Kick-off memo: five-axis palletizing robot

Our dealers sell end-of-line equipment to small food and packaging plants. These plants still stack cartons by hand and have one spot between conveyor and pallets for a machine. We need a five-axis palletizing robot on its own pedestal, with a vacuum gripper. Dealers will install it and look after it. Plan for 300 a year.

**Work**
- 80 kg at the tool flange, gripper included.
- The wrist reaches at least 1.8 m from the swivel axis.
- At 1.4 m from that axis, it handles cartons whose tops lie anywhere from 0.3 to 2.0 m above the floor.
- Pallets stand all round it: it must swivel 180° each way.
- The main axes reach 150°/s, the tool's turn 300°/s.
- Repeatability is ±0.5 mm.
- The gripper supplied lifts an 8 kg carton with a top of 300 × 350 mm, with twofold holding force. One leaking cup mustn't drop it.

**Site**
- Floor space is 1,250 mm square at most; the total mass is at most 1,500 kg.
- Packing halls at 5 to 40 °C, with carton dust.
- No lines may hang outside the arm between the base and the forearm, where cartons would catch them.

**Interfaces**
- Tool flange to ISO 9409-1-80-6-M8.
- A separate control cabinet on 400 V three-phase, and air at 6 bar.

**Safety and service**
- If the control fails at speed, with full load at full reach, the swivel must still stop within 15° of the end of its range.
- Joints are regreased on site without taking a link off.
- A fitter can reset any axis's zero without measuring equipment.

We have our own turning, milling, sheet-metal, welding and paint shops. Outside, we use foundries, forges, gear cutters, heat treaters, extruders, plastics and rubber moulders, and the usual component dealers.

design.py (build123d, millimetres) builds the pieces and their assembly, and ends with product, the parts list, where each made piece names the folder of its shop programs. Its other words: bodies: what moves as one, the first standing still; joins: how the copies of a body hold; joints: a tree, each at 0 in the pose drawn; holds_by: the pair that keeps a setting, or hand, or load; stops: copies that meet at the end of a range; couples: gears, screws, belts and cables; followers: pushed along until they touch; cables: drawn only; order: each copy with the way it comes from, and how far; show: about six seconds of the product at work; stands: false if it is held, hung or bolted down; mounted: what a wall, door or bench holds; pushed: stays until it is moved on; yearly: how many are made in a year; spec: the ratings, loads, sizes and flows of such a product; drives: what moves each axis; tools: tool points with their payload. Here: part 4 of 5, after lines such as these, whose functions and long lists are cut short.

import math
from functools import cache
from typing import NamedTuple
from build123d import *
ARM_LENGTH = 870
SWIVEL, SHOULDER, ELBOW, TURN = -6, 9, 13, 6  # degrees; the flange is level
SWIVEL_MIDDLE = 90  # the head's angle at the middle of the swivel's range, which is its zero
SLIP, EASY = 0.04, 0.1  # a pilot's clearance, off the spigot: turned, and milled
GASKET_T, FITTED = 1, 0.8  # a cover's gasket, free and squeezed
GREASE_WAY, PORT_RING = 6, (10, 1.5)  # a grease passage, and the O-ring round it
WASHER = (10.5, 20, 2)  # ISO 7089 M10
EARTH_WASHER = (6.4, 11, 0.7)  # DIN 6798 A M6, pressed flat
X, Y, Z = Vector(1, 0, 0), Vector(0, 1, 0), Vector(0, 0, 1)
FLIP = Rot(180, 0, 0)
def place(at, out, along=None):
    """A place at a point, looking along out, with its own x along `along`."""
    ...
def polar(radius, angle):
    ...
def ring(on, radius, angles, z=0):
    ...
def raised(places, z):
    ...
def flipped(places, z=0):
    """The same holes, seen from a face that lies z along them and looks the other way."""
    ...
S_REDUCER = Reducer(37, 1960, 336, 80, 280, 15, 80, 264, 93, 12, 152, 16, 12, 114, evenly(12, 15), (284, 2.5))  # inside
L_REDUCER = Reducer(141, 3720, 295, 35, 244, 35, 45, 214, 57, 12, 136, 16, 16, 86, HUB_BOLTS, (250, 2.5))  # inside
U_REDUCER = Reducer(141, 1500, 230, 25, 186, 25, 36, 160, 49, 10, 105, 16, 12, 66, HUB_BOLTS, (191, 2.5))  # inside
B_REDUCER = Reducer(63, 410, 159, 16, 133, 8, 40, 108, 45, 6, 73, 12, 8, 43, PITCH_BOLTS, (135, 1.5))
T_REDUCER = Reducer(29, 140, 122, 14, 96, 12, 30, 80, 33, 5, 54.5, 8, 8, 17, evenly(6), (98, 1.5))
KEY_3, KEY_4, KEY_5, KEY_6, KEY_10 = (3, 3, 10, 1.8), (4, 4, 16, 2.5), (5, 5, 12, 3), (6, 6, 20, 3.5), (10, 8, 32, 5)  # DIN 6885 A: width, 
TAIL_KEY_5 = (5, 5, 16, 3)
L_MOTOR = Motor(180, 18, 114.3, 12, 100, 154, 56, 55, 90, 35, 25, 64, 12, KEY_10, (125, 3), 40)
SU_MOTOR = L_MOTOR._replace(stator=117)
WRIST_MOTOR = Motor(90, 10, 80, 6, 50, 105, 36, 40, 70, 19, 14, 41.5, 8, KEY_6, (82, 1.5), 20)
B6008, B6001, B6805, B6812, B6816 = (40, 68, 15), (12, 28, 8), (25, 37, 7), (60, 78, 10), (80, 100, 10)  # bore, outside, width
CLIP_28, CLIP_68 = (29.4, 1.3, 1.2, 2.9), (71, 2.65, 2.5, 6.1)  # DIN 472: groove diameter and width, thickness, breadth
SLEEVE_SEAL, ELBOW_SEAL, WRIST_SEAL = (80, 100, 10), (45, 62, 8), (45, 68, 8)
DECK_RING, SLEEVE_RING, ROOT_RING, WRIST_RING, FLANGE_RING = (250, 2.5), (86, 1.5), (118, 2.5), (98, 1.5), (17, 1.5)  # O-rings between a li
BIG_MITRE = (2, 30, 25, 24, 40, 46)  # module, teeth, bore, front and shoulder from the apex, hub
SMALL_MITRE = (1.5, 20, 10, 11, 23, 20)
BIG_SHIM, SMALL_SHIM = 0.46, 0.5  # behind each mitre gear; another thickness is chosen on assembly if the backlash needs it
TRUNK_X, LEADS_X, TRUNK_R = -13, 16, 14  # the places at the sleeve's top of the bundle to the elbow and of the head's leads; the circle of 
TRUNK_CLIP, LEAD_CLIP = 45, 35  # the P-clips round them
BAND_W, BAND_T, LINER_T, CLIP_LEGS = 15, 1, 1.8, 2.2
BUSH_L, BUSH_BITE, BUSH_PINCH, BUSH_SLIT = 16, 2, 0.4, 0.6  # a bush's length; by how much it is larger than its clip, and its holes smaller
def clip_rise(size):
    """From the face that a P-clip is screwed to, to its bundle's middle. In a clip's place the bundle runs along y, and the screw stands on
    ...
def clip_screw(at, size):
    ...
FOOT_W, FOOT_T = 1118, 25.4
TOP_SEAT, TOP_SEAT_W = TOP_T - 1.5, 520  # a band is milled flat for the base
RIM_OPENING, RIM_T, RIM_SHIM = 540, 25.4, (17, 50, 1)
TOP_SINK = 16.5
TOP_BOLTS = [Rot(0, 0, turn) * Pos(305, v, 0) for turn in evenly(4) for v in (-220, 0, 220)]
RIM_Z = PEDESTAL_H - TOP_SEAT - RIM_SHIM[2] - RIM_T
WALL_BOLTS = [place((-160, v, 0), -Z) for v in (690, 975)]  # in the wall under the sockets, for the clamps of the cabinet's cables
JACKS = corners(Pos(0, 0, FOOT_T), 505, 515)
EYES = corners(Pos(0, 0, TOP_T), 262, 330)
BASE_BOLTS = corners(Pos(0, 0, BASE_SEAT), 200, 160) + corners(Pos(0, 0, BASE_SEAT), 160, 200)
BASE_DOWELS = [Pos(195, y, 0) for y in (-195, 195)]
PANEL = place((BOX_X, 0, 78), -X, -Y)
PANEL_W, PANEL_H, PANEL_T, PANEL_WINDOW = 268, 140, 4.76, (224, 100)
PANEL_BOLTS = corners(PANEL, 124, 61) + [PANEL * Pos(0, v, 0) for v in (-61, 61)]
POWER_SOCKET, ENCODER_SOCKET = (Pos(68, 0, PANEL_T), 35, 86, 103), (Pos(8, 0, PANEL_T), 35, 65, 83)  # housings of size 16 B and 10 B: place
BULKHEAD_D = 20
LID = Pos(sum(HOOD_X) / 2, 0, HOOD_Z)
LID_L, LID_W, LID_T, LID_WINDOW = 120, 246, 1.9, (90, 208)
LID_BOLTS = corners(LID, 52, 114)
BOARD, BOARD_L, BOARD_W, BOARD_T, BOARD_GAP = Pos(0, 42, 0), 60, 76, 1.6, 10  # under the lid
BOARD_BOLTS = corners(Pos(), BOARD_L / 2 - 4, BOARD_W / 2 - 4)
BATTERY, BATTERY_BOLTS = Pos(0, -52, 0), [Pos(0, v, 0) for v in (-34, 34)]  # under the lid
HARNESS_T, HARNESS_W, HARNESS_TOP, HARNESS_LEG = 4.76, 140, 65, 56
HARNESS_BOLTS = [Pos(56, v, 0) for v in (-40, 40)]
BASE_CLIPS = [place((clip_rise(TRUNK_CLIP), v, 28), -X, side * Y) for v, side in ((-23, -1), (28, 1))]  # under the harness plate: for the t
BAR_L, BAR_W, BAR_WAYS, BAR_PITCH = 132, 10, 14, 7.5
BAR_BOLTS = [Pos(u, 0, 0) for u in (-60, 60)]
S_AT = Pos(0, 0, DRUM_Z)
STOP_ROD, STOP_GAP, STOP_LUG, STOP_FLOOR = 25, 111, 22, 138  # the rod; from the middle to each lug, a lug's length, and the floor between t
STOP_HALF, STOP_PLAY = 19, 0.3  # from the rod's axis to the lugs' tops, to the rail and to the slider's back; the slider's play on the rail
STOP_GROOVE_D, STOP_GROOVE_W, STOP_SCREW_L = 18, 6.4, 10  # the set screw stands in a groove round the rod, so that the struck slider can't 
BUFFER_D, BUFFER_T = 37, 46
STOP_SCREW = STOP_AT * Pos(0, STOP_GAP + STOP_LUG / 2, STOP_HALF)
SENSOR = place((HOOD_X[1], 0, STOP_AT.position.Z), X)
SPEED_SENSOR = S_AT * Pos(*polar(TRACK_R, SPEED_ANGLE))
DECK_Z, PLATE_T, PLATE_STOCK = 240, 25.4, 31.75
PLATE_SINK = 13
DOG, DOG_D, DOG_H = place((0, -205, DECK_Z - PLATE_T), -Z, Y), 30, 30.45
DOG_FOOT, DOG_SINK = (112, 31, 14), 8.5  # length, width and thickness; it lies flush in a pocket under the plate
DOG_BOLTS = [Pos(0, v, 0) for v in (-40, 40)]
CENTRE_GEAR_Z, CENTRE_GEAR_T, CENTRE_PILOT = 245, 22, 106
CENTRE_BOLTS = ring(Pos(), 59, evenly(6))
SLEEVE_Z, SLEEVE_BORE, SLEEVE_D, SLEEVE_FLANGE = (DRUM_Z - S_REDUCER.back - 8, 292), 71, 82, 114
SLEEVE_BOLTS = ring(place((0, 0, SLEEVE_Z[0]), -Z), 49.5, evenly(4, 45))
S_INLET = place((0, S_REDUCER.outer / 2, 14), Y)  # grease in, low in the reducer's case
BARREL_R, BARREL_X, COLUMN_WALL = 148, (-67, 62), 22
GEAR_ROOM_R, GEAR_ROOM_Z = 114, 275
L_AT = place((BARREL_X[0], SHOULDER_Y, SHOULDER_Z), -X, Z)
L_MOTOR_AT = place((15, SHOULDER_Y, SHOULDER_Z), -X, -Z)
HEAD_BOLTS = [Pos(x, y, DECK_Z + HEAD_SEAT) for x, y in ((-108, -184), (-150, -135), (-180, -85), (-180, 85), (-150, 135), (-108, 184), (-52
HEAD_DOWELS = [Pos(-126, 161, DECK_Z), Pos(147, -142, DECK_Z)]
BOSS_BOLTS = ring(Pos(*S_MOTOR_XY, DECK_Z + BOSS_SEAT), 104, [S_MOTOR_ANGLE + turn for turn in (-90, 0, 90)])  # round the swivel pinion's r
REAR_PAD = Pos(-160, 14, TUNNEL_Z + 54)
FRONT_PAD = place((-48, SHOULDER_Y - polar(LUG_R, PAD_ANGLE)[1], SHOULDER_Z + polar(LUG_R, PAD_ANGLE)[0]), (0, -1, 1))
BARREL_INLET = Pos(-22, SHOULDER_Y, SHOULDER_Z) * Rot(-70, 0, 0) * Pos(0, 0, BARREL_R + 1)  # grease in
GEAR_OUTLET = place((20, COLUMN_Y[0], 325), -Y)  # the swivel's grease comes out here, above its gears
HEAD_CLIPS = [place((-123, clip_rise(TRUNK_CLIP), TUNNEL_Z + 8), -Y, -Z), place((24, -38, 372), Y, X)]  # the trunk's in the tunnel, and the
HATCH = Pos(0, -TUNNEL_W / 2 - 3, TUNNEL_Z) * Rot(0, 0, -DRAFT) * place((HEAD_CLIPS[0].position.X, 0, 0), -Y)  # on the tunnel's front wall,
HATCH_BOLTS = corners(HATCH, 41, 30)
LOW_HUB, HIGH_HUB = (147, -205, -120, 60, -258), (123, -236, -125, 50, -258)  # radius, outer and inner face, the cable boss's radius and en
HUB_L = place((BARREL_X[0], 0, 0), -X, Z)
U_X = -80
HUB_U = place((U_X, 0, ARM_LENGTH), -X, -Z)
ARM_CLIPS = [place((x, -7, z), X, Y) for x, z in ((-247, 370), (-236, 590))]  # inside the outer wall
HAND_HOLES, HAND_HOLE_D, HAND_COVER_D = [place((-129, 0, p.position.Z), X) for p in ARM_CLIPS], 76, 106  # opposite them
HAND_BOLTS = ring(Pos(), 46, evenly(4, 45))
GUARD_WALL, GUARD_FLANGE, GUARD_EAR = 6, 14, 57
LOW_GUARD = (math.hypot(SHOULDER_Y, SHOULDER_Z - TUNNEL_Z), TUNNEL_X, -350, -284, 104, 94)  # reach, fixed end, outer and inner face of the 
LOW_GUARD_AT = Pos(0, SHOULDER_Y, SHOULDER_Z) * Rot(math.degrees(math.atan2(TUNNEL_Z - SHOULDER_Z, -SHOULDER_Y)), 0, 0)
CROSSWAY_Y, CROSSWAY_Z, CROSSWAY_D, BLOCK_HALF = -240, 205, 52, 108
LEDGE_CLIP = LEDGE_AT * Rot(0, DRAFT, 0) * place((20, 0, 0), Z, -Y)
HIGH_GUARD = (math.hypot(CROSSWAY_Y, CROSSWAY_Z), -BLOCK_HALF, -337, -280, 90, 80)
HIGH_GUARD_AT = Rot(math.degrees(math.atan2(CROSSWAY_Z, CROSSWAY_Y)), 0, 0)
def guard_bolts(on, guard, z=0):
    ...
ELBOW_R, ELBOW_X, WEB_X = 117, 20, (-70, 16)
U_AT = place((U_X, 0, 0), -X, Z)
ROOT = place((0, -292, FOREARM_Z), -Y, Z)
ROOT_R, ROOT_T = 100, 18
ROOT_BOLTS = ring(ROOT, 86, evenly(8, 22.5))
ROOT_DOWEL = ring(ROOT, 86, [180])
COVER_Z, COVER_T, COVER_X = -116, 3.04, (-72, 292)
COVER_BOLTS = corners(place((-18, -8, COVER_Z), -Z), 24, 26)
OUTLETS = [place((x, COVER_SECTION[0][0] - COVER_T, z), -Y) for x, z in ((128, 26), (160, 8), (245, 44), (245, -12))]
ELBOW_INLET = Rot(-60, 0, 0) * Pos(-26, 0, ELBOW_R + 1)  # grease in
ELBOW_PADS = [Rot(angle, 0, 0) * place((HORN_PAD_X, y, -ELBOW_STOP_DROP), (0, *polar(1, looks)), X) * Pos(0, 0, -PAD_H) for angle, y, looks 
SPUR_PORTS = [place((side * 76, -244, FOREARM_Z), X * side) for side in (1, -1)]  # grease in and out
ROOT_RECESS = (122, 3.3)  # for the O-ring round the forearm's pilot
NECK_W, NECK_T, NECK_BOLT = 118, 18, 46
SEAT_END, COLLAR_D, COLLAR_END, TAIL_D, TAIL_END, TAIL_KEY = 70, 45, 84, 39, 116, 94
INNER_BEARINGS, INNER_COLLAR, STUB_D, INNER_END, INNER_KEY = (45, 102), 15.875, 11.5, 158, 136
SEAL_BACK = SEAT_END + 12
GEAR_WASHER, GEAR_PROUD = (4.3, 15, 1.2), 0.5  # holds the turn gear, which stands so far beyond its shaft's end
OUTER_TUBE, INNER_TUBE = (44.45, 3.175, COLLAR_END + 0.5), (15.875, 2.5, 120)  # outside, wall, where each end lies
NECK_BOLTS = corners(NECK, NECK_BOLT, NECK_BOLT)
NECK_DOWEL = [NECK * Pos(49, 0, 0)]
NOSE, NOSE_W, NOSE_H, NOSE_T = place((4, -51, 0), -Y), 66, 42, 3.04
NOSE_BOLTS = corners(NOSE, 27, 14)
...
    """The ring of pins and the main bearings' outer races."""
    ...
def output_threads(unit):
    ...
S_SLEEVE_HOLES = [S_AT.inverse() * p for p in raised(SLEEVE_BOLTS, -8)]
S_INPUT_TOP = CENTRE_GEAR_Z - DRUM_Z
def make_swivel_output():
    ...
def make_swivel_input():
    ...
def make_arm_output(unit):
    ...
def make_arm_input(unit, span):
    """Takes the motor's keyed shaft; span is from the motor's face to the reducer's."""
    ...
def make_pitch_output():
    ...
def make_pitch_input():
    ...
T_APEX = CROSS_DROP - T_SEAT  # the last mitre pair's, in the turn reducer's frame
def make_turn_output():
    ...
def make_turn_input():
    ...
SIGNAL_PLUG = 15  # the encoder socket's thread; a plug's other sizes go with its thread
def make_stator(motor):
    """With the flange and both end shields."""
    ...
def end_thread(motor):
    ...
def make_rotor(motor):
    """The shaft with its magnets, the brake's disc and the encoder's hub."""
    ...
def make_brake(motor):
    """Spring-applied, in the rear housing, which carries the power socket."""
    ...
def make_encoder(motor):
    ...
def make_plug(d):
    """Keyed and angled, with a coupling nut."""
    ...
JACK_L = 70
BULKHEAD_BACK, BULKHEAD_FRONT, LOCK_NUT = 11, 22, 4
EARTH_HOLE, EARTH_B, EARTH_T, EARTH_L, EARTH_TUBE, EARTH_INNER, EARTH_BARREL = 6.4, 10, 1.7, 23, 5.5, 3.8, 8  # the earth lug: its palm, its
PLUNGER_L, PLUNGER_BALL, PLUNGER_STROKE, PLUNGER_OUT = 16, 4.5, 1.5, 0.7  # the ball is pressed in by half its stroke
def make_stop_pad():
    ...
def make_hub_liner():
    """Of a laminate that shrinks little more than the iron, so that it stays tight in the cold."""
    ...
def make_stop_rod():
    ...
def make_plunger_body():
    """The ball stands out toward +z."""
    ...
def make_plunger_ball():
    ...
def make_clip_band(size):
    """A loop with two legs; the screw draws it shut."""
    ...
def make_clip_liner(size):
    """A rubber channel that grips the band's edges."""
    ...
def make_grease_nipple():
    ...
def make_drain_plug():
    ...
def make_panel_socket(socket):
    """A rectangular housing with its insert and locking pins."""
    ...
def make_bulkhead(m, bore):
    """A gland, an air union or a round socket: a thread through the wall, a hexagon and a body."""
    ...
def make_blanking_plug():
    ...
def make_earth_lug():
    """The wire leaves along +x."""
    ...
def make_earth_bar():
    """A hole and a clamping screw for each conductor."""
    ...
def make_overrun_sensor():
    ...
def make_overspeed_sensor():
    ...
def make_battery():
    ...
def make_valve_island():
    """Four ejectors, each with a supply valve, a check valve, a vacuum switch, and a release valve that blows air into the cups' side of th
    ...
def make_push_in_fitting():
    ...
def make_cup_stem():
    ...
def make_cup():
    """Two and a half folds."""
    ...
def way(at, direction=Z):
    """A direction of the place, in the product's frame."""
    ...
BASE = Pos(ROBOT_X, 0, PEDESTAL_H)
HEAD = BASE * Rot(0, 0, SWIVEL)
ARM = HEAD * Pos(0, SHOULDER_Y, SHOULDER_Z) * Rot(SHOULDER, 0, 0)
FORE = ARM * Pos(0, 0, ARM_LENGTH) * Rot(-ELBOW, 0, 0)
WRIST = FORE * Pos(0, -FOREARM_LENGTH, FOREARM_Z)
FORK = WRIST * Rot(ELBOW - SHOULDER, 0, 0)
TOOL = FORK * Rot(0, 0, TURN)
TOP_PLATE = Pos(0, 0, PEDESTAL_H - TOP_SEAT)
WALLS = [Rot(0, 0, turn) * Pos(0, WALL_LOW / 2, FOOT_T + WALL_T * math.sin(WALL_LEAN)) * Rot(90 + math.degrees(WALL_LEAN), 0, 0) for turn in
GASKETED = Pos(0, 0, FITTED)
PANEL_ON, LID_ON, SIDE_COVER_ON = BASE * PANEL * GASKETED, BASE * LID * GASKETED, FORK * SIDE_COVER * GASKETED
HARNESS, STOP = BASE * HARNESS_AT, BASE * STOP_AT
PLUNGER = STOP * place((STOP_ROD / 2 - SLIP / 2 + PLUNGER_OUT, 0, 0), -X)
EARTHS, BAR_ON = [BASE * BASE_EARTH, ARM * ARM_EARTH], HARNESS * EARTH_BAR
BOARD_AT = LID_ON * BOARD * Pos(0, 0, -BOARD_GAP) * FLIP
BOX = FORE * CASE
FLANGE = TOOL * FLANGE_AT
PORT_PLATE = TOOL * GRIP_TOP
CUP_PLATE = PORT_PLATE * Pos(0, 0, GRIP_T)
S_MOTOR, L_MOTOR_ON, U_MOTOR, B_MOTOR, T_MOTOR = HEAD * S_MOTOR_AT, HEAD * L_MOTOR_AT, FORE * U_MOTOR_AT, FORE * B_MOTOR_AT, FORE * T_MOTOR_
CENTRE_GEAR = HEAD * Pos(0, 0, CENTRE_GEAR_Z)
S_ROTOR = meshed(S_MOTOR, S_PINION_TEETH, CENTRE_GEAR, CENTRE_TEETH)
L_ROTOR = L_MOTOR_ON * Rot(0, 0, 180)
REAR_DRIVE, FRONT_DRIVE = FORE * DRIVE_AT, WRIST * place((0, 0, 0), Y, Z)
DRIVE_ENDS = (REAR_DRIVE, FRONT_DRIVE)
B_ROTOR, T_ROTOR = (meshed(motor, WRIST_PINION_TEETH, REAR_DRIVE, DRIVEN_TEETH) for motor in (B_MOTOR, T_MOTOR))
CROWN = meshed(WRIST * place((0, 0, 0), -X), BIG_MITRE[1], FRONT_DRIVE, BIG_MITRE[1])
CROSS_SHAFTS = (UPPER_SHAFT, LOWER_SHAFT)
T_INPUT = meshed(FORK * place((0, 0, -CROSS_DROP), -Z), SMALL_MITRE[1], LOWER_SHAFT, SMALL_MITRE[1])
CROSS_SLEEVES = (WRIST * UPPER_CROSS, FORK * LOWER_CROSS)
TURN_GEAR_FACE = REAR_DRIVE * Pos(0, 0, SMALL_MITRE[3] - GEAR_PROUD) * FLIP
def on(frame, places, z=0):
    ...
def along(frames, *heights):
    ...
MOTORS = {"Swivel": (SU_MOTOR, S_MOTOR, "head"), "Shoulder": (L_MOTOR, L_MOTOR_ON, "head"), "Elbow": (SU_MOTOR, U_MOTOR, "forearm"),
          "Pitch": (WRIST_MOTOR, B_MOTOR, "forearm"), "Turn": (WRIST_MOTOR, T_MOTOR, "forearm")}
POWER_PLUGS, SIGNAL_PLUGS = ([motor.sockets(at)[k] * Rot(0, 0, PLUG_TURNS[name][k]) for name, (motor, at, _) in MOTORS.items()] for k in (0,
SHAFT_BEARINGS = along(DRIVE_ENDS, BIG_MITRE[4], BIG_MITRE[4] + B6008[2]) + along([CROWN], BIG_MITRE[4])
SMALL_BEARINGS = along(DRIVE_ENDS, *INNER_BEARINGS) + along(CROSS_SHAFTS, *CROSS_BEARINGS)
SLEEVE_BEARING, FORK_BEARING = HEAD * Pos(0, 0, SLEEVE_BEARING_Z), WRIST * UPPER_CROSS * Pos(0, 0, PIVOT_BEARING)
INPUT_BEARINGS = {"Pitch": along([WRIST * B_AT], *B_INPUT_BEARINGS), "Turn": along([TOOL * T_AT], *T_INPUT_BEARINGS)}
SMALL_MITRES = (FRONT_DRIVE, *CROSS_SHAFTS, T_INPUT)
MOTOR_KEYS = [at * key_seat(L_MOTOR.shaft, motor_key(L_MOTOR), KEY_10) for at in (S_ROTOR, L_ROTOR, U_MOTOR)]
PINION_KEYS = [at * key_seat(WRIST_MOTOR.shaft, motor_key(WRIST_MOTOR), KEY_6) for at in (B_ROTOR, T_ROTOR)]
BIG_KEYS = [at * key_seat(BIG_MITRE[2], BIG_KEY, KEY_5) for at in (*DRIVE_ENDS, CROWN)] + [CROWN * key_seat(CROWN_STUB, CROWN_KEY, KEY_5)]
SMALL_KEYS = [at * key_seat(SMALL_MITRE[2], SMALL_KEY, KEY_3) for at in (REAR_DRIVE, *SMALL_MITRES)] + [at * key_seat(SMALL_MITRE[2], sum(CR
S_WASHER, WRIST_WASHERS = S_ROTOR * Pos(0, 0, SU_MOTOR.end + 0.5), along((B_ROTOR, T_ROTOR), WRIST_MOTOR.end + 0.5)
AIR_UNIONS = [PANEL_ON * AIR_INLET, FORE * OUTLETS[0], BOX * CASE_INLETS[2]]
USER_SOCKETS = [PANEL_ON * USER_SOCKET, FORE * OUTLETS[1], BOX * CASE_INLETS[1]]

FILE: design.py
BLANKS = [*on(FORE, OUTLETS[2:]), BOX * CASE_INLETS[0]]
BULKHEADS = [*AIR_UNIONS, *USER_SOCKETS, *BLANKS]
BULKHEAD_NUTS = [p * Pos(0, 0, -wall) * FLIP for p, wall in zip(BULKHEADS, [PANEL_T, COVER_T, CASE_T] * 2 + [COVER_T, COVER_T, CASE_T])]
# New grease goes in on one side of each reducer and drives the old out on the other: swivel, shoulder, elbow, the wrist's spur gears, pitch.
NIPPLES = [BASE * S_AT * S_INLET, HEAD * BARREL_INLET, FORE * ELBOW_INLET, FORE * SPUR_PORTS[0], SIDE_COVER_ON * SIDE_PORTS[0]]
DRAINS = [HEAD * GEAR_OUTLET, *on(ARM, HUB_OUTLETS), FORE * SPUR_PORTS[1], WRIST * PITCH_OUTLET, SIDE_COVER_ON * SIDE_PORTS[1],  # the side cover's plug is a vent
          FORK * TURN_INLET, FLANGE * FLANGE_OUTLET]  # a nipple would foul the forearm: the turn reducer's inlet is a plug, changed for one when it is greased
WASHER_SEATS = on(FORE, ROOT_BOLTS, ROOT_T) + on(WRIST, NECK_BOLTS, NECK_T)
FITTINGS = on(PORT_PLATE, flipped(PORTS))
HORN_PADS = [FORE * horn_seat(p) for p in ELBOW_PADS]


# ================================================================ the harness's way
def route(body, frame, *points):
    """Points (x, y, z, direction) in a link's frame."""
    return [(body, (frame * Pos(x, y, z)).position, way(frame, Vector(heading).normalized())) for x, y, z, heading in points]


def back(points):
    return [(body, at, -heading) for body, at, heading in points[::-1]]


def carried(points, side, sleeve):
    """A bundle's places along its way: z runs along it, and x is carried through every bend without twist.
    Only along its points in the sleeve does it twist, as far as the swivel stands off its middle."""
    out, last = [], points[0][2]
    for point in points:
        body, at, heading = point
        if last.cross(heading).length > 1e-6:
            side = side.rotate(Axis((0, 0, 0), last.cross(heading)), last.get_angle(heading))
        if point in sleeve:
            side = side.rotate(Axis.Z, (SWIVEL - SWIVEL_MIDDLE) / len(sleeve))
        out.append((body, place(at, heading, side)))
        last = heading
    return out


def through_clip(body, at, size, sign):
    return route(body, at, *[(0, end * sign * BUSH_L / 2, clip_rise(size), sign * Y) for end in (-1, 1)])


def bush_places(bundle, clips):
    return [next(at for _, at in bundle if (at.position - points[0][1]).length < 0.01) for points in clips]


BEND, DUCT_X = 47, -192  # the trunk's bend radius, and its place in the lower arm's hubs


def round_guard(body, at, guard):
    """From the guard's fixed end to the joint's axis."""
    reach, fixed, outer, inner = guard[:4]
    leg = (outer + inner) / 2
    return route(body, at, (fixed, reach, 0, -X), (leg + BEND, reach, 0, -X), (leg, reach - BEND, 0, -Y), (leg, BEND, 0, -Y), (leg + BEND, 0, 0, X))


def under_the_base(offset, clip):
    """From its clip to the sleeve's mouth. The two bundles rise side by side across the base, as they leave the sleeve's top at the swivel's middle."""
    low = SLEEVE_Z[0]
    return route("base", BASE, (-140, (offset + clip.position.Y) / 2, low - BEND, X), (-BEND, offset, low - BEND, X), (0, offset, low, Z))


def up_the_sleeve(offset):
    """Each third of the way lies a third of the swivel's angle further round."""
    low, high = SLEEVE_Z[0], SLEEVE_Z[1] - 10
    return route("head", HEAD, *[(*polar(offset, (SWIVEL_MIDDLE - SWIVEL) * (1 - k / 3)), low + (high - low) * k / 3, Z) for k in (1, 2, 3)])


# The harness is clamped on both sides of each joint, untwisted at the middle of the joint's range, and is free to twist between: over 0.57 m for the swivel's
# 180 degrees each way, 0.9 m for the shoulder's 113 and 1.1 m for the elbow's 143. Its cables are torsion-rated to 360 degrees a metre, and greased in the sleeve's liner.
TRUNK_CLIPS = [HARNESS * BASE_CLIPS[0], HEAD * HEAD_CLIPS[0], *on(ARM, ARM_CLIPS), FORE * LEDGE_CLIP]
LEAD_CLIPS = [HARNESS * BASE_CLIPS[1], HEAD * HEAD_CLIPS[1]]
CLIP_BODIES = ["base", "head", "lower arm", "lower arm", "forearm"]
TRUNK_GRIPS = [through_clip(body, at, TRUNK_CLIP, sign) for body, at, sign in zip(CLIP_BODIES, TRUNK_CLIPS, (-1, -1, 1, 1, 1))]
LEAD_GRIPS = [through_clip(body, at, LEAD_CLIP, sign) for body, at, sign in zip(CLIP_BODIES, LEAD_CLIPS, (1, -1))]
TRUNK_RISE, LEAD_RISE = up_the_sleeve(TRUNK_X), up_the_sleeve(LEADS_X)
TUNNEL_RUN = HEAD_CLIPS[0].position.Z
TO_THE_ARM = [*TRUNK_GRIPS[0], *under_the_base(TRUNK_X, BASE_CLIPS[0]), *TRUNK_RISE, *route("head", HEAD, (TRUNK_X, 0, TUNNEL_RUN - BEND, Z), (TRUNK_X - BEND, 0, TUNNEL_RUN, -X)), *TRUNK_GRIPS[1],
              *round_guard("head", HEAD * LOW_GUARD_AT, LOW_GUARD), *route("lower arm", ARM, (DUCT_X - BEND, 0, 0, X), (DUCT_X, 0, BEND, Z), (DUCT_X - 4, 36, 240, Z)), *TRUNK_GRIPS[2], *TRUNK_GRIPS[3]]
TO_THE_ELBOW = [*route("lower arm", ARM, (DUCT_X + 2, 8, 700, Z), (DUCT_X + 4, 0, ARM_LENGTH - BEND, Z), (DUCT_X + 4 - BEND, 0, ARM_LENGTH, -X)),
                *back(round_guard("forearm", FORE * HIGH_GUARD_AT, HIGH_GUARD)), *TRUNK_GRIPS[4],
                *route("forearm", FORE, (LEDGE_CLIP.position.X + BUSH_L / 2 + BEND, CROSSWAY_Y + BEND, CROSSWAY_Z, Y))]
TRUNK_WAY = carried(TO_THE_ARM + TO_THE_ELBOW, Z, TRUNK_RISE)
LEAD_WAY = carried([*LEAD_GRIPS[0], *under_the_base(LEADS_X, BASE_CLIPS[1]), *LEAD_RISE, *LEAD_GRIPS[1]], Z, LEAD_RISE)
TRUNK_BUSHES, LEAD_BUSHES = bush_places(TRUNK_WAY, TRUNK_GRIPS), bush_places(LEAD_WAY, LEAD_GRIPS)
CLIP_SCREWS = [clip_screw(at, size) * Pos(0, 0, CLIP_LEGS) for clips, size in ((TRUNK_CLIPS, TRUNK_CLIP), (LEAD_CLIPS, LEAD_CLIP)) for at in clips]


# Cap screws are class 12.9, at half their preload in aluminium, where those that carry the forearm and the wrist have hard washers.
# They go in with threadlocker, which also seals the two wrist motor screws whose holes reach the spur gears' room.
# The two earth screws are zinc-plated 8.8 and go in dry, on serrated washers.
# The head on the red plate and the pivot sleeve on the wrist housing bear on machined faces, with liquid gasket
SCREWS = {  # standard, thread, length, body, seats
    "Wall screw": ("ISO7380", 10, 16, "base", on(WALLS[3], WALL_BOLTS)),
    "Top plate screw": ("ISO4762", 16, 35, "base", on(TOP_PLATE, TOP_BOLTS, TOP_SEAT - TOP_SINK)),
    "Base screw": ("ISO4762", 20, 55, "base", on(BASE, BASE_BOLTS)),
    "Panel screw": ("ISO4762", 6, 14, "base", on(BASE, PANEL_BOLTS, FITTED + PANEL_T)),
    "Harness plate screw": ("ISO4762", 6, 14, "base", on(HARNESS, HARNESS_BOLTS, HARNESS_T)),
    "Earth bar screw": ("ISO4762", 4, 14, "base", on(BAR_ON, BAR_BOLTS, BAR_W)),
    "Earth screw": ("ISO4762", 6, 12, "base", along(EARTHS[:1], EARTH_T + EARTH_WASHER[2])),
    "Arm earth screw": ("ISO4762", 6, 12, "lower arm", along(EARTHS[1:], EARTH_T + EARTH_WASHER[2])),
    "Harness clip screw": ("ISO4762", 6, 8, "base", [CLIP_SCREWS[0], CLIP_SCREWS[5]]),
    "Tunnel clip screw": ("ISO4762", 6, 10, "head", [CLIP_SCREWS[1], CLIP_SCREWS[6]]),
    "Arm clip screw": ("ISO4762", 6, 10, "lower arm", CLIP_SCREWS[2:4]),
    "Ledge clip screw": ("ISO4762", 6, 12, "forearm", CLIP_SCREWS[4:5]),
    "Tunnel cover screw": ("ISO7380", 5, 8, "head", on(HEAD, HATCH_BOLTS, LID_T)),
    "Arm cover screw": ("ISO7380", 5, 8, "lower arm", [p for hole in HAND_HOLES for p in on(ARM * hole, HAND_BOLTS, LID_T)]),
    "Socket screw": ("ISO4762", 4, 8, "base", on(PANEL_ON, socket_bolts(POWER_SOCKET) + socket_bolts(ENCODER_SOCKET), 4)),
    "Lid screw": ("ISO7380", 5, 10, "base", on(BASE, LID_BOLTS, FITTED + LID_T)),
    "Standoff screw": ("ISO7380", 3, 6, "base", on(LID_ON * BOARD, BOARD_BOLTS, LID_T)),
    "Battery screw": ("ISO7380", 3, 8, "base", on(LID_ON * BATTERY, BATTERY_BOLTS, LID_T)),
    "Board screw": ("ISO7380", 3, 6, "base", on(BOARD_AT, BOARD_BOLTS, BOARD_T)),
    "Swivel case screw": ("ISO4762", 12, 60, "base", S_REDUCER.case_bolts(BASE * S_AT, S_CASE_SEAT)),
    "Sleeve screw": ("ISO4762", 6, 20, "head", on(HEAD, SLEEVE_BOLTS)),
    "Red plate screw": ("ISO4762", 12, 30, "head", S_REDUCER.out_bolts(HEAD * Pos(0, 0, DECK_Z - PLATE_SINK - S_REDUCER.face))),
    "Dog screw": ("ISO4762", 8, 16, "head", on(HEAD * DOG, DOG_BOLTS, -DOG_SINK)),
    "Centre gear screw": ("ISO4762", 6, 25, "centre gear", on(CENTRE_GEAR, CENTRE_BOLTS, CENTRE_GEAR_T - 7)),

    "Head screw": ("ISO4762", 16, 40, "head", on(HEAD, HEAD_BOLTS)),
    "Head boss screw": ("ISO4762", 12, 100, "head", on(HEAD, BOSS_BOLTS)),
    "Swivel pinion screw": ("ISO4762", 12, 25, "swivel rotor", along([S_WASHER], 4)),
    "Shoulder case screw": ("ISO4762", 12, 55, "head", L_REDUCER.case_bolts(HEAD * L_AT, L_REDUCER.flange)),
    "Shoulder hub screw": ("ISO4762", 16, 45, "lower arm", on(ARM, hub_bolts(L_REDUCER, HUB_L, LOW_HUB))),
    "Elbow hub screw": ("ISO4762", 12, 40, "lower arm", on(ARM, hub_bolts(U_REDUCER, HUB_U, HIGH_HUB))),
    "Elbow case screw": ("ISO4762", 10, 45, "forearm", U_REDUCER.case_bolts(FORE * U_AT, U_REDUCER.flange)),
    "Lower guard screw": ("ISO4762", 8, 25, "head", guard_bolts(HEAD * LOW_GUARD_AT, LOW_GUARD, GUARD_FLANGE)),
    "Upper guard screw": ("ISO4762", 8, 25, "forearm", guard_bolts(FORE * HIGH_GUARD_AT, HIGH_GUARD, GUARD_FLANGE)),
    "Elbow cover screw": ("ISO4762", 6, 12, "forearm", on(FORE, COVER_BOLTS, COVER_T)),
    "Forearm screw": ("ISO4762", 10, 40, "forearm", on(FORE, ROOT_BOLTS, ROOT_T + WASHER[2])),
    "Pitch pinion screw": ("ISO4762", 8, 20, "pitch rotor", along(WRIST_WASHERS[:1], 2)),
    "Turn pinion screw": ("ISO4762", 8, 20, "turn rotor", along(WRIST_WASHERS[1:], 2)),
    "Turn gear screw": ("ISO7380", 4, 10, "turn tube", along([TURN_GEAR_FACE], GEAR_WASHER[2])),
    "Wrist screw": ("ISO4762", 10, 45, "forearm", on(WRIST, NECK_BOLTS, NECK_T + WASHER[2])),
    "Inspection screw": ("ISO7380", 4, 10, "forearm", on(WRIST, NOSE_BOLTS, FITTED + NOSE_T)),
    "Pitch output screw": ("ISO4762", 8, 55, "forearm", flipped(B_REDUCER.out_bolts(WRIST * B_AT, B_OUT_SEAT - B_REDUCER.face))),
    "Pitch case screw": ("ISO4762", 6, 30, "fork", flipped(B_REDUCER.case_bolts(FORK * B_AT))),
    "Side cover screw": ("ISO4762", 6, 20, "fork", on(FORK, SIDE_BOLTS, FITTED + SIDE_COVER_T)),
    "Pivot sleeve screw": ("ISO4762", 5, 25, "forearm", sleeve_bolts(CROSS_SLEEVES[0], PIVOT_HEADS)),
    "Cross sleeve screw": ("ISO4762", 5, 12, "fork", sleeve_bolts(CROSS_SLEEVES[1], CROSS_HEADS)),
    "Cheek screw": ("ISO7380", 5, 16, "fork", on(FORK, CHEEK_BOLTS, FITTED + CHEEK_COVER_T)),
    "Turn case screw": ("ISO4762", 5, 25, "fork", T_REDUCER.case_bolts(FORK * T_AT, T_REDUCER.flange)),
    "Flange screw": ("ISO4762", 8, 16, "tool", ring(FLANGE, T_REDUCER.out_r, T_REDUCER.out_angles, FLANGE_HEADS)),
    "Adapter screw": ("ISO4762", 8, 30, "tool", on(FLANGE, TOOL_BOLTS, ADAPTER_T - 9)),
    "Gripper screw": ("ISO4762", 8, 45, "tool", on(CUP_PLATE, GRIP_BOLTS, GRIP_T)),
    "Cup plate screw": ("ISO4762", 6, 30, "tool", on(CUP_PLATE, GRIP_SCREWS, GRIP_T)),
    "Valve box screw": ("ISO4762", 8, 12, "forearm", on(FORE, CASE_BOLTS, CASE_T)),
    "Valve screw": ("ISO7380", 5, 10, "forearm", on(BOX * VALVES, flipped(VALVE_BOLTS), CASE_T)),
    "Box lid screw": ("ISO7380", 4, 8, "forearm", on(BOX, CASE_SCREWS, CASE_T + 0.2)),
    **{f"{name} motor screw": ("ISO4762", motor.bolt_m, 35 if motor.bolt_m > 6 else 20, body, motor.bolts(at, -motor.flange)) for name, (motor, at, body) in MOTORS.items()},
}


def screws(name):
    standard, m, length, _, seats = SCREWS[name]
    return [seat * (make_cap_screw if standard == "ISO4762" else make_button_screw)(m, length) for seat in seats]


if __name__ == "__main__":
    wall, eye_bolt, levelling_screw, pad = make_pedestal_wall(), make_eye_bolt(), make_levelling_screw(), make_stop_pad()
    wrist_pinion, cheek_gear, hollow_shaft, inner_shaft, cross_shaft = make_wrist_pinion(), make_cheek_gear(), make_hollow_shaft(), make_inner_shaft(), make_cross_shaft()
    nipple, drain_plug, blanking_plug, clinch_nut = make_grease_nipple(), make_drain_plug(), make_blanking_plug(), make_clinch_nut()
    channel_seal, fitting, cup_stem, cup = make_channel_seal(), make_push_in_fitting(), make_cup_stem(), make_cup()
    trunk_bush, lead_bush, earth_lug, hub_liner, arm_cover, pitch_shim = make_trunk_bush(), make_lead_bush(), make_earth_lug(), make_hub_liner(), make_arm_cover(), make_pitch_shim()
    outer_collar, inner_collar = make_outer_collar(), make_inner_collar()
    assembly = Compound(children=[
        Pos() * make_foot_plate(),  # Foot plate-1
        *[p * wall for p in WALLS[:3]],  # Pedestal wall
        WALLS[3] * make_cable_wall(),  # Cable wall-1
        *screws("Wall screw"),  # Wall screw
        Pos(0, 0, RIM_Z) * make_pedestal_rim(),  # Pedestal rim-1
        *[p * make_washer(*RIM_SHIM) for p in raised(TOP_BOLTS, RIM_Z + RIM_T)],  # Top plate shim
        TOP_PLATE * make_top_plate(),  # Top plate-1
        *screws("Top plate screw"),  # Top plate screw
        *[p * eye_bolt for p in on(TOP_PLATE, EYES)],  # Eye bolt
        *[p * levelling_screw for p in raised(JACKS, JACK_L - FOOT_T)],  # Levelling screw
        *[p * make_nut(20, 30, 18) for p in JACKS],  # Levelling nut
        BASE * BASE_DOWELS[0] * Pos(0, 0, -20) * make_dowel(12, 40),  # Base dowel-1
        BASE * relieved(*BASE_DOWELS[::-1]) * Pos(0, 0, -15) * make_diamond_dowel(12, 30),  # Diamond dowel-1
        BASE * make_base(),  # Base-1
        *screws("Base screw"),  # Base screw
        HARNESS * make_harness_plate(),  # Harness plate-1
        *screws("Harness plate screw"),  # Harness plate screw
        *[p * trunk_bush for p in TRUNK_BUSHES],  # Trunk bush
        *[p * make_clip_band(TRUNK_CLIP) for p in TRUNK_CLIPS],  # Trunk clip band
        *[p * make_clip_liner(TRUNK_CLIP) for p in TRUNK_CLIPS],  # Trunk clip liner
        *[p * lead_bush for p in LEAD_BUSHES],  # Lead bush
        *[p * make_clip_band(LEAD_CLIP) for p in LEAD_CLIPS],  # Lead clip band
        *[p * make_clip_liner(LEAD_CLIP) for p in LEAD_CLIPS],  # Lead clip liner
        *screws("Harness clip screw"),  # Harness clip screw
        *screws("Tunnel clip screw"),  # Tunnel clip screw
        *screws("Arm clip screw"),  # Arm clip screw
        *screws("Ledge clip screw"),  # Ledge clip screw
        BAR_ON * make_earth_bar(),  # Earth bar-1
        *screws("Earth bar screw"),  # Earth bar screw
        *[p * earth_lug for p in EARTHS],  # Earth lug
        *[p * make_washer(*EARTH_WASHER) for p in along(EARTHS, EARTH_T)],  # Earth washer
        *screws("Earth screw"),  # Earth screw
        *screws("Arm earth screw"),  # Arm earth screw
        BASE * PANEL * make_panel_gasket(),  # Panel gasket-1
        PANEL_ON * make_connector_plate(),  # Connector plate-1
        *screws("Panel screw"),  # Panel screw
        PANEL_ON * POWER_SOCKET[0] * make_panel_socket(POWER_SOCKET),  # Power socket-1
        PANEL_ON * ENCODER_SOCKET[0] * make_panel_socket(ENCODER_SOCKET),  # Encoder socket-1
        *screws("Socket screw"),  # Socket screw
        BASE * LID * make_lid_gasket(),  # Lid gasket-1
        LID_ON * make_base_lid(),  # Base lid-1
        *screws("Lid screw"),  # Lid screw
        *[p * make_nut(3, 5.5, BOARD_GAP) for p in on(LID_ON * BOARD, BOARD_BOLTS, -BOARD_GAP)],  # Standoff
        *screws("Standoff screw"),  # Standoff screw
        BOARD_AT * make_battery_board(),  # Battery board-1
        *screws("Board screw"),  # Board screw
        LID_ON * BATTERY * make_battery(),  # Battery-1
        *screws("Battery screw"),  # Battery screw
        BASE * SENSOR * make_overrun_sensor(),  # Overrun sensor-1
        BASE * SPEED_SENSOR * make_overspeed_sensor(),  # Overspeed sensor-1
        *[p * make_nut(12, 17, LOCK_NUT) for p in on(BASE, [SENSOR, SPEED_SENSOR])],  # Sensor nut
        STOP * place((0, 0, 0), Y) * make_stop_rod(),  # Stop rod-1
        BASE * STOP_SCREW * Pos(0, 0, STOP_GROOVE_D / 2 + STOP_SCREW_L - STOP_HALF) * make_set_screw(6, STOP_SCREW_L),  # Stop rod screw-1
        *[STOP * place((0, side * STOP_GAP, 0), -side * Y) * make_washer(STOP_ROD - 0.5, BUFFER_D, BUFFER_T) for side in (-1, 1)],  # Stop buffer
        STOP * make_stop_slider(),  # Stop slider-1
        PLUNGER * make_plunger_body(),  # Plunger body-1
        PLUNGER * Pos(0, 0, PLUNGER_OUT - PLUNGER_STROKE) * make_plunger_ball(),  # Plunger ball-1

        BASE * S_AT * make_reducer_case(S_REDUCER),  # Swivel reducer case-1
        HEAD * S_AT * make_swivel_output(),  # Swivel reducer output-1
        HEAD * S_AT * make_swivel_input(),  # Swivel reducer input-1
        BASE * S_AT * in_groove(S_REDUCER.o_ring),  # Swivel reducer O-ring-1
        *screws("Swivel case screw"),  # Swivel case screw
        HEAD * S_AT * Pos(0, 0, -S_REDUCER.back) * in_groove(SLEEVE_RING),  # Sleeve O-ring-1
        HEAD * make_cable_sleeve(),  # Cable sleeve-1
        HEAD * make_sleeve_liner(),  # Sleeve liner-1
        *screws("Sleeve screw"),  # Sleeve screw
        HEAD * S_AT * Pos(0, 0, S_REDUCER.face) * FLIP * in_groove(DECK_RING),  # Red plate O-ring-1
        HEAD * make_red_plate(),  # Red plate-1
        *screws("Red plate screw"),  # Red plate screw
        HEAD * DOG * make_overrun_dog(),  # Overrun dog-1
        *screws("Dog screw"),  # Dog screw
        CENTRE_GEAR * make_centre_gear(),  # Centre gear-1
        *screws("Centre gear screw"),  # Centre gear screw
        SLEEVE_BEARING * make_inner_ring(B6816),  # Sleeve bearing inner ring-1
        SLEEVE_BEARING * make_outer_ring(B6816),  # Sleeve bearing outer ring-1
        HEAD * Pos(0, 0, GEAR_ROOM_Z + SLEEVE_SEAL[2] + 1) * FLIP * make_lip_seal(SLEEVE_SEAL),  # Sleeve seal-1
        HEAD * HEAD_DOWELS[0] * Pos(0, 0, -15) * make_dowel(12, 30),  # Head dowel-1
        HEAD * relieved(*HEAD_DOWELS[::-1]) * Pos(0, 0, -15) * make_diamond_dowel(12, 30),  # Diamond dowel-2
        HEAD * make_turning_head(),  # Turning head-1
        *screws("Head screw"),  # Head screw
        *screws("Head boss screw"),  # Head boss screw
        HEAD * HATCH * make_tunnel_cover(),  # Tunnel cover-1
        *screws("Tunnel cover screw"),  # Tunnel cover screw
        *[p * pad for p in on(HEAD, [REAR_PAD, FRONT_PAD]) + HORN_PADS],  # Stop pad
        S_MOTOR * make_stator(SU_MOTOR),  # Swivel stator-1
        S_ROTOR * make_rotor(SU_MOTOR),  # Swivel rotor-1
        S_MOTOR * make_brake(SU_MOTOR),  # Swivel brake-1
        S_MOTOR * make_encoder(SU_MOTOR),  # Swivel encoder-1
        *screws("Swivel motor screw"),  # Swivel motor screw
        S_ROTOR * make_swivel_pinion(),  # Swivel pinion-1
        S_WASHER * make_washer(13.5, 44, 4),  # Swivel pinion washer-1
        *screws("Swivel pinion screw"),  # Swivel pinion screw

        HEAD * L_AT * make_reducer_case(L_REDUCER),  # Shoulder reducer case-1
        ARM * HUB_L * make_arm_output(L_REDUCER),  # Shoulder reducer output-1
        HEAD * L_AT * make_arm_input(L_REDUCER, L_MOTOR_AT.position.X - BARREL_X[0]),  # Shoulder reducer input-1
        HEAD * L_AT * in_groove(L_REDUCER.o_ring),  # Shoulder reducer O-ring-1
        *screws("Shoulder case screw"),  # Shoulder case screw
        L_MOTOR_ON * make_stator(L_MOTOR),  # Shoulder stator-1
        L_ROTOR * make_rotor(L_MOTOR),  # Shoulder rotor-1
        L_MOTOR_ON * make_brake(L_MOTOR),  # Shoulder brake-1
        L_MOTOR_ON * make_encoder(L_MOTOR),  # Shoulder encoder-1
        *screws("Shoulder motor screw"),  # Shoulder motor screw
        ARM * make_lower_arm(),  # Lower arm-1
        *[p * arm_cover for p in on(ARM, HAND_HOLES)],  # Arm cover
        *screws("Arm cover screw"),  # Arm cover screw
        *[ARM * place((hub[4], 0, z), -X) * hub_liner for hub, z, _ in HUBS],  # Hub liner
        *[ARM * hub_outlet(unit, at) * FLIP * in_groove(PORT_RING) for unit, at in ((L_REDUCER, HUB_L), (U_REDUCER, HUB_U))],  # Port O-ring
        *[ARM * relieved(*flipped(hub_dowel(unit, at)), at) * Pos(0, 0, -12) * make_diamond_dowel(10, 24) for unit, at in ((L_REDUCER, HUB_L), (U_REDUCER, HUB_U))],  # Hub dowel
        *screws("Shoulder hub screw"),  # Shoulder hub screw
        *screws("Elbow hub screw"),  # Elbow hub screw
        HEAD * LOW_GUARD_AT * make_lower_guard(),  # Lower guard-1
        *screws("Lower guard screw"),  # Lower guard screw

        FORE * U_AT * make_reducer_case(U_REDUCER),  # Elbow reducer case-1
        ARM * HUB_U * make_arm_output(U_REDUCER),  # Elbow reducer output-1
        FORE * U_AT * make_arm_input(U_REDUCER, ELBOW_X - U_X),  # Elbow reducer input-1
        FORE * U_AT * in_groove(U_REDUCER.o_ring),  # Elbow reducer O-ring-1
        *screws("Elbow case screw"),  # Elbow case screw
        FORE * make_elbow_housing(),  # Elbow housing-1
        U_MOTOR * make_stator(SU_MOTOR),  # Elbow stator-1
        U_MOTOR * make_rotor(SU_MOTOR),  # Elbow rotor-1
        U_MOTOR * make_brake(SU_MOTOR),  # Elbow brake-1
        U_MOTOR * make_encoder(SU_MOTOR),  # Elbow encoder-1
        *screws("Elbow motor screw"),  # Elbow motor screw
        *[p * make_key(KEY_10) for p in MOTOR_KEYS],  # Motor key
        *[p * FLIP * in_groove(L_MOTOR.o_ring) for p in (S_MOTOR, L_MOTOR_ON, U_MOTOR)],  # Motor O-ring
        FORE * make_elbow_cover(),  # Elbow cover-1
        *screws("Elbow cover screw"),  # Elbow cover screw
        FORE * HIGH_GUARD_AT * make_upper_guard(),  # Upper guard-1
        *screws("Upper guard screw"),  # Upper guard screw

        FORE * ROOT * Pos(0, 0, -ROOT_RECESS[1] / 2) * make_o_ring(ROOT_RING),  # Forearm O-ring-1
        FORE * ROOT * make_forearm(),  # Forearm-1
        FORE * ROOT_DOWEL[0] * Pos(0, 0, -11) * make_dowel(8, 22),  # Forearm dowel-1
        *screws("Forearm screw"),  # Forearm screw
        *[p * make_washer(*WASHER) for p in WASHER_SEATS],  # Hard washer
        B_MOTOR * make_stator(WRIST_MOTOR),  # Pitch stator-1
        B_ROTOR * make_rotor(WRIST_MOTOR),  # Pitch rotor-1
        B_MOTOR * make_brake(WRIST_MOTOR),  # Pitch brake-1
        B_MOTOR * make_encoder(WRIST_MOTOR),  # Pitch encoder-1
        *screws("Pitch motor screw"),  # Pitch motor screw
        T_MOTOR * make_stator(WRIST_MOTOR),  # Turn stator-1
        T_ROTOR * make_rotor(WRIST_MOTOR),  # Turn rotor-1
        T_MOTOR * make_brake(WRIST_MOTOR),  # Turn brake-1
        T_MOTOR * make_encoder(WRIST_MOTOR),  # Turn encoder-1
        *screws("Turn motor screw"),  # Turn motor screw
        *[p * FLIP * in_groove(WRIST_MOTOR.o_ring) for p in (B_MOTOR, T_MOTOR)],  # Wrist motor O-ring
        WRIST_WASHERS[0] * FLIP * wrist_pinion,  # Wrist pinion-1
        T_ROTOR * Pos(0, 0, WRIST_MOTOR.shoulder) * wrist_pinion,  # Wrist pinion-2
        *[p * make_key(KEY_6) for p in PINION_KEYS],  # Pinion key
        *[p * make_washer(8.4, 24, 2) for p in WRIST_WASHERS],  # Pinion washer
        *screws("Pitch pinion screw"),  # Pitch pinion screw
        *screws("Turn pinion screw"),  # Turn pinion screw
        REAR_DRIVE * make_pitch_gear(),  # Pitch gear-1
        REAR_DRIVE * make_turn_gear(),  # Turn gear-1
        TURN_GEAR_FACE * make_washer(*GEAR_WASHER),  # Turn gear washer-1
        *screws("Turn gear screw"),  # Turn gear screw
        *[p * hollow_shaft for p in DRIVE_ENDS],  # Hollow shaft
        *[p * inner_shaft for p in DRIVE_ENDS],  # Inner shaft
        REAR_DRIVE * make_outer_tube(),  # Outer tube-1
        REAR_DRIVE * make_inner_tube(),  # Inner tube-1
        *[p * outer_collar for p in along(DRIVE_ENDS, OUTER_TUBE[2])],  # Outer collar
        *[p * inner_collar for p in along(DRIVE_ENDS, INNER_TUBE[2])],  # Inner collar
        *[p * key_seat(TAIL_D, TAIL_KEY, TAIL_KEY_5) * make_key(TAIL_KEY_5) for p in DRIVE_ENDS],  # Outer tube key
        *[p * key_seat(STUB_D, INNER_KEY, KEY_4) * make_key(KEY_4) for p in DRIVE_ENDS],  # Inner tube key
        *[p * make_key(KEY_5) for p in BIG_KEYS],  # Pitch train key
        *[p * make_key(KEY_3) for p in SMALL_KEYS],  # Turn train key
        *[p * make_inner_ring(B6008) for p in SHAFT_BEARINGS],  # Large bearing inner ring
        *[p * make_outer_ring(B6008) for p in SHAFT_BEARINGS],  # Large bearing outer ring
        *[p * make_inner_ring(B6001) for p in SMALL_BEARINGS],  # Small bearing inner ring
        *[p * make_outer_ring(B6001) for p in SMALL_BEARINGS],  # Small bearing outer ring
        *[p * make_circlip(CLIP_68) for p in (REAR_DRIVE * Pos(0, 0, BIG_MITRE[4]) * FLIP, FRONT_DRIVE * Pos(0, 0, SEAT_END))],  # Large circlip
        *[p * make_circlip(CLIP_28) for p in along(DRIVE_ENDS, INNER_CLIP) + along(CROSS_SLEEVES, CROSS_CLIP)],  # Small circlip
        REAR_DRIVE * Pos(0, 0, SEAL_BACK) * FLIP * make_lip_seal(ELBOW_SEAL),  # Forearm seal-1
        FRONT_DRIVE * Pos(0, 0, SEAL_BACK) * FLIP * make_lip_seal(WRIST_SEAL),  # Wrist seal-1

        WRIST * make_wrist_housing(),  # Wrist housing-1
        WRIST * NECK_DOWEL[0] * Pos(0, 0, -10) * make_dowel(8, 20),  # Wrist dowel-1
        *screws("Wrist screw"),  # Wrist screw
        WRIST * NOSE * make_inspection_gasket(),  # Inspection gasket-1
        WRIST * NOSE * GASKETED * make_inspection_cover(),  # Inspection cover-1
        *screws("Inspection screw"),  # Inspection screw
        *[p * make_mitre_gear(BIG_MITRE, KEY_5, BIG_SHIM) for p in (FRONT_DRIVE, CROWN)],  # Pitch mitre gear
        *[p * make_mitre_gear(SMALL_MITRE, KEY_3, SMALL_SHIM) for p in SMALL_MITRES],  # Turn mitre gear
        *[p * pitch_shim for p in along((FRONT_DRIVE, CROWN), BIG_MITRE[4] - BIG_SHIM)],  # Pitch shim
        *[p * make_washer(10.1, 16, SMALL_SHIM) for p in along(SMALL_MITRES, SMALL_MITRE[4] - SMALL_SHIM)],  # Turn shim
        CROWN * make_crown_shaft(),  # Crown shaft-1
        FORK * B_AT * make_reducer_case(B_REDUCER),  # Pitch reducer case-1
        WRIST * B_AT * make_pitch_output(),  # Pitch reducer output-1
        CROWN * Pos(0, 0, -B_AT.position.X) * FLIP * make_pitch_input(),  # Pitch reducer input-1

        *[p * make_inner_ring(B6805) for p in INPUT_BEARINGS["Pitch"]],  # Pitch input bearing inner ring
        *[p * make_outer_ring(B6805) for p in INPUT_BEARINGS["Pitch"]],  # Pitch input bearing outer ring
        FORK * B_AT * Pos(0, 0, B_REDUCER.flange) * FLIP * in_groove(B_REDUCER.o_ring),  # Pitch reducer O-ring-1
        WRIST * B_AT * Pos(0, 0, B_REDUCER.face) * FLIP * in_groove(WRIST_RING),  # Pitch output O-ring-1
        WRIST * B_AT * relieved(PITCH_DOWEL * FLIP, Pos()) * Pos(0, 0, -12) * make_diamond_dowel(8, 24),  # Pitch dowel-1
        *screws("Pitch output screw"),  # Pitch output screw
        *screws("Pitch case screw"),  # Pitch case screw
        FORK * make_wrist_fork(),  # Wrist fork-1
        FORK * SIDE_COVER * make_side_gasket(),  # Side gasket-1
        SIDE_COVER_ON * make_side_cover(),  # Side cover-1
        *screws("Side cover screw"),  # Side cover screw
        FORK_BEARING * make_inner_ring(B6812),  # Fork bearing inner ring-1
        FORK_BEARING * make_outer_ring(B6812),  # Fork bearing outer ring-1
        CROSS_SLEEVES[0] * make_pivot_sleeve(),  # Pivot sleeve-1
        *screws("Pivot sleeve screw"),  # Pivot sleeve screw
        CROSS_SLEEVES[1] * make_cross_sleeve(),  # Cross sleeve-1
        *screws("Cross sleeve screw"),  # Cross sleeve screw
        *[p * cross_shaft for p in CROSS_SHAFTS],  # Cross shaft
        *[p * cheek_gear for p in CROSS_SHAFTS],  # Cheek gear
        FORK * CHEEK * make_cheek_gasket(),  # Cheek gasket-1
        FORK * CHEEK * GASKETED * make_cheek_cover(),  # Cheek cover-1
        *screws("Cheek screw"),  # Cheek screw
        FORK * T_AT * make_reducer_case(T_REDUCER),  # Turn reducer case-1
        TOOL * T_AT * make_turn_output(),  # Turn reducer output-1
        T_INPUT * Pos(0, 0, -T_APEX) * make_turn_input(),  # Turn reducer input-1
        *[p * make_inner_ring(B6001) for p in INPUT_BEARINGS["Turn"]],  # Turn input bearing inner ring
        *[p * make_outer_ring(B6001) for p in INPUT_BEARINGS["Turn"]],  # Turn input bearing outer ring
        FORK * T_AT * in_groove(T_REDUCER.o_ring),  # Turn reducer O-ring-1
        *screws("Turn case screw"),  # Turn case screw
        FLANGE * make_tool_flange(),  # Tool flange-1
        FLANGE * Pos(0, 0, -FLANGE_T - PILOT_L) * FLIP * in_groove(FLANGE_RING),  # Flange O-ring-1
        FLANGE * relieved(*flipped([FLANGE_DOWEL], -FLANGE_T), Pos()) * Pos(0, 0, -7) * make_diamond_dowel(6, 14),  # Flange dowel-1
        *screws("Flange screw"),  # Flange screw

        FLANGE * Pos(-FLANGE_R, 0, -12) * make_diamond_dowel(8, 24),  # Tool dowel-1
        FLANGE * make_gripper_adapter(),  # Gripper adapter-1
        *screws("Adapter screw"),  # Adapter screw
        PORT_PLATE * make_port_plate(),  # Port plate-1
        *[CUP_PLATE * Pos(x, 0, CHANNEL_SEAT[1] - CHANNEL_SEAL[2]) * channel_seal for x in CUP_COLUMNS],  # Channel seal
        CUP_PLATE * make_cup_plate(),  # Cup plate-1
        *screws("Cup plate screw"),  # Cup plate screw
        *screws("Gripper screw"),  # Gripper screw
        *[p * fitting for p in FITTINGS],  # Push-in fitting
        *[p * cup_stem for p in on(CUP_PLATE, CUPS)],  # Cup stem
        *[p * cup for p in on(CUP_PLATE, CUPS)],  # Suction cup
        BOX * make_valve_box(),  # Valve box-1
        *screws("Valve box screw"),  # Valve box screw
        BOX * VALVES * make_valve_island(),  # Valve island-1
        *screws("Valve screw"),  # Valve screw
        *[p * FLIP * clinch_nut for p in on(BOX, CASE_SCREWS, -CASE_T)],  # Clinch nut
        BOX * CASE_LID * make_valve_box_lid(),  # Valve box lid-1
        *screws("Box lid screw"),  # Box lid screw
        *[p * make_bulkhead(12, 6.2) for p in on(BOX, CASE_OUTLETS)],  # Tube gland
        *[p * FLIP * make_nut(12, 17, LOCK_NUT) for p in on(BOX, CASE_OUTLETS, -CASE_T)],  # Gland nut
        *[p * make_bulkhead(BULKHEAD_D, 8) for p in AIR_UNIONS],  # Air union
        *[p * make_bulkhead(BULKHEAD_D, 0) for p in USER_SOCKETS],  # User socket
        *[p * blanking_plug for p in BLANKS],  # Blanking plug
        *[p * make_nut(BULKHEAD_D, 24, LOCK_NUT) for p in BULKHEAD_NUTS],  # Bulkhead nut
        *[p * make_plug(L_MOTOR.plug) for p in POWER_PLUGS[:3]],  # Power plug
        *[p * make_plug(WRIST_MOTOR.plug) for p in POWER_PLUGS[3:]],  # Wrist power plug
        *[p * make_plug(SIGNAL_PLUG) for p in SIGNAL_PLUGS],  # Encoder plug
        *[p * nipple for p in NIPPLES],  # Grease nipple
        *[p * drain_plug for p in DRAINS],  # Drain plug
    ])


# ================================================================ product: pieces
def made(folder, material, finish):
    return {"folder": folder, "material": material, "finish": finish}


def bought(name, material, finish, grams, *threads, **more):
    return {"bought": name, "material": material, "finish": finish, "grams": grams, **({"threads": list(threads)} if threads else {}), **more}


def male(d, length, pitch=None, z=0):
    return thread(Pos(0, 0, z), d, length, pitch, True)


def nut_thread(d, height, pitch=None):
    return thread(Pos(0, 0, height), d, height, pitch)


GREY, BLACK, RED, YELLOW, MOTOR_BLACK = "#a4a4a5 paint", "#2d2c31 paint", "#c9405a paint", "#e6d57a paint", "#20232c paint"
# The aluminium castings are A356-T6: the foundry solution-treats and ages them before they are machined.
IRON, CAST_ALU, STEEL, SHEET, GEAR_STEEL, SHAFT_STEEL, ALU = "ductile iron", "aluminium A356", "mild steel S235", "steel DC01", "alloy steel 42CrMo4", "alloy steel 42CrMo4", "aluminium 6061-T6"


def reducer_pieces(name, unit, finish, grams, output_threads, input_threads=(), case_threads=(), input_bearing=None):
    title = f"cycloidal reducer {unit.ratio}:1, {unit.rated} N m, {unit.outer} across" + (f", input on two open ball bearings {input_bearing}" if input_bearing else "")
    return {f"{name} reducer case": bought(title, "alloy steel", finish, grams[0], *case_threads),
            f"{name} reducer output": bought(title, "alloy steel", "steel", grams[1], *output_threads),
            f"{name} reducer input": bought(title, "alloy steel", "steel", grams[2], *input_threads),
            **(bearing_pieces(f"{name} input", title, grams[3:]) if input_bearing else {}),
            f"{name} reducer O-ring": {"bought": "ORING {}x{}".format(*unit.o_ring)}}


def motor_pieces(name, rating, grams, brake=""):
    motor = MOTORS[name][0]
    title = f"AC servo motor 400 V {rating}, to 4200 rpm, {motor.frame} flange, with oil seal, 24 V brake{brake} and absolute encoder"
    power, signal = (thread(at * Pos(0, 0, 0.7 * d), d, 0.55 * d, 1, True) for at, d in zip(motor.sockets(Pos()), (motor.plug, SIGNAL_PLUG)))
    return {f"{name} stator": bought(title, "steel", MOTOR_BLACK, grams[0]), f"{name} rotor": bought(title, "steel", "steel", grams[1], end_thread(motor)),
            f"{name} brake": bought(title, "steel", MOTOR_BLACK, grams[2], power), f"{name} encoder": bought(title, "aluminium", MOTOR_BLACK, grams[3], signal)}


def plug_piece(kind, d, rating, grams):
    return bought(f"angled {kind} plug M{d}, keyed, {rating}", "zinc", MOTOR_BLACK, grams, thread(Pos(0, 0, 0.7 * d), d, 0.5 * d, 1))


def bearing_pieces(name, title, grams):
    return {f"{name} bearing {side} ring": bought(title, "bearing steel", "ground steel", g) for side, g in zip(("inner", "outer"), grams)}


def key_piece(key):
    return bought("parallel key DIN6885 A {} x {} x {}, steel C45".format(*key), "steel C45", "steel", round(key[0] * key[1] * key[2] * 0.0074, 1))


def diamond_piece(d, length, grams):
    return bought(f"diamond dowel pin {d} x {length}, hardened and ground, shank p6, relieved head {d - SLIP:g}", "hardened steel", "ground steel", grams)


def seal_piece(seal, grams):
    return bought("rotary shaft seal {} x {} x {}, type A, nbr".format(*seal), "rubber NBR", "black rubber", grams)


def mitre_piece(mitre, grams):
    return bought("mitre gear, module {}, {} teeth, bore {} with keyway, hardened and ground".format(*mitre), "hardened steel", "ground steel", grams)


def clip_pieces(name, size, grams):
    title = f"P-clip {size} mm, band {BAND_W} wide, long legs, rubber-lined steel, M6"
    return {f"{name} clip band": bought(title, "steel", "zinc steel", grams[0]), f"{name} clip liner": bought(title, "rubber", "black rubber", grams[1], flexible=True)}


def bulkhead_piece(title, material, finish, grams, m=BULKHEAD_D):
    return bought(title, material, finish, grams, male(m, BULKHEAD_BACK, 1.5))


PAINTED = ("Base", "Lid", "Head", "Shoulder case", "Shoulder hub", "Elbow c", "Elbow hub", "Lower", "Upper", "Forearm", "Wrist", "Inspection", "Side", "Cheek", "Turn case", "Tunnel cover", "Arm cover")  # screws that get the last coat with the arm
PIECES = {
    "Foot plate": made("foot_plate", STEEL, BLACK), "Pedestal wall": made("pedestal_wall", STEEL, BLACK), "Cable wall": made("cable_wall", STEEL, BLACK),
    "Pedestal rim": made("pedestal_rim", STEEL, BLACK), "Top plate": made("top_plate", STEEL, BLACK),
    "Base": made("base", IRON, GREY), "Connector plate": made("connector_plate", STEEL, "yellow zinc steel"), "Base lid": made("base_lid", SHEET, GREY),
    "Battery board": made("battery_board", "FR4", "green"), "Red plate": made("red_plate", "structural steel S355", RED), "Overrun dog": made("overrun_dog", SHAFT_STEEL, "zinc steel"),
    "Stop slider": made("stop_slider", "steel C45", "blackened steel"), "Tunnel cover": made("tunnel_cover", SHEET, GREY), "Arm cover": made("arm_cover", SHEET, GREY), "Pitch shim": made("pitch_shim", "spring steel", "steel"),
    "Cable sleeve": made("cable_sleeve", "steel C45", "steel"), "Centre gear": made("centre_gear", GEAR_STEEL, "steel"), "Swivel pinion": made("swivel_pinion", GEAR_STEEL, "steel"),
    "Turning head": made("turning_head", IRON, GREY), "Lower arm": made("lower_arm", IRON, GREY),
    "Lower guard": made("lower_guard", CAST_ALU, GREY), "Upper guard": made("upper_guard", CAST_ALU, GREY),
    "Elbow housing": made("elbow_housing", CAST_ALU, GREY), "Elbow cover": made("elbow_cover", STEEL, GREY), "Forearm": made("forearm", CAST_ALU, GREY),
    "Wrist pinion": made("wrist_pinion", GEAR_STEEL, "steel"), "Pitch gear": made("pitch_gear", GEAR_STEEL, "steel"), "Turn gear": made("turn_gear", GEAR_STEEL, "steel"),
    "Cheek gear": made("cheek_gear", GEAR_STEEL, "steel"), "Hollow shaft": made("hollow_shaft", SHAFT_STEEL, "steel"), "Inner shaft": made("inner_shaft", SHAFT_STEEL, "steel"),
    "Crown shaft": made("crown_shaft", SHAFT_STEEL, "steel"), "Cross shaft": made("cross_shaft", SHAFT_STEEL, "steel"),
    "Outer tube": made("outer_tube", "structural steel S355", "steel"), "Inner tube": made("inner_tube", "structural steel S355", "steel"),
    "Outer collar": made("outer_collar", "structural steel S355", "steel"), "Inner collar": made("inner_collar", "structural steel S355", "steel"), "Sleeve liner": made("sleeve_liner", "acetal (POM)", "grey plastic"),
    "Pivot sleeve": made("pivot_sleeve", "steel C45", "steel"), "Cross sleeve": made("cross_sleeve", "steel C45", "steel"),
    "Wrist housing": made("wrist_housing", CAST_ALU, GREY), "Inspection cover": made("inspection_cover", "aluminium 5052-H32", GREY), "Wrist fork": made("wrist_fork", CAST_ALU, GREY),
    "Side cover": made("side_cover", ALU, GREY), "Cheek cover": made("cheek_cover", "aluminium 5052-H32", GREY), "Tool flange": made("tool_flange", "steel C45", "blackened steel"),
    "Gripper adapter": made("gripper_adapter", ALU, "aluminium"), "Port plate": made("port_plate", ALU, YELLOW), "Harness plate": made("harness_plate", STEEL, "zinc steel"),
    "Cup plate": made("cup_plate", ALU, YELLOW), "Valve box": made("valve_box", SHEET, GREY), "Valve box lid": made("valve_box_lid", SHEET, GREY),
    **{name: made(name.lower().replace(" ", "_"), "rubber NBR", "black rubber")
       for name in ("Panel gasket", "Lid gasket", "Inspection gasket", "Side gasket", "Cheek gasket", "Channel seal", "Trunk bush", "Lead bush")},

    **reducer_pieces("Swivel", S_REDUCER, "#63666c paint", (18500, 28500, 4000), output_threads(S_REDUCER) + [thread(p, 6, 15) for p in S_SLEEVE_HOLES], [thread(p, 6, 13) for p in raised(CENTRE_BOLTS, S_INPUT_TOP)],
                     [thread(S_INLET, 10, 9, 1)]),
    **reducer_pieces("Shoulder", L_REDUCER, GREY, (11800, 24000, 620), output_threads(L_REDUCER)),
    **reducer_pieces("Elbow", U_REDUCER, GREY, (5700, 10300, 870), output_threads(U_REDUCER)),
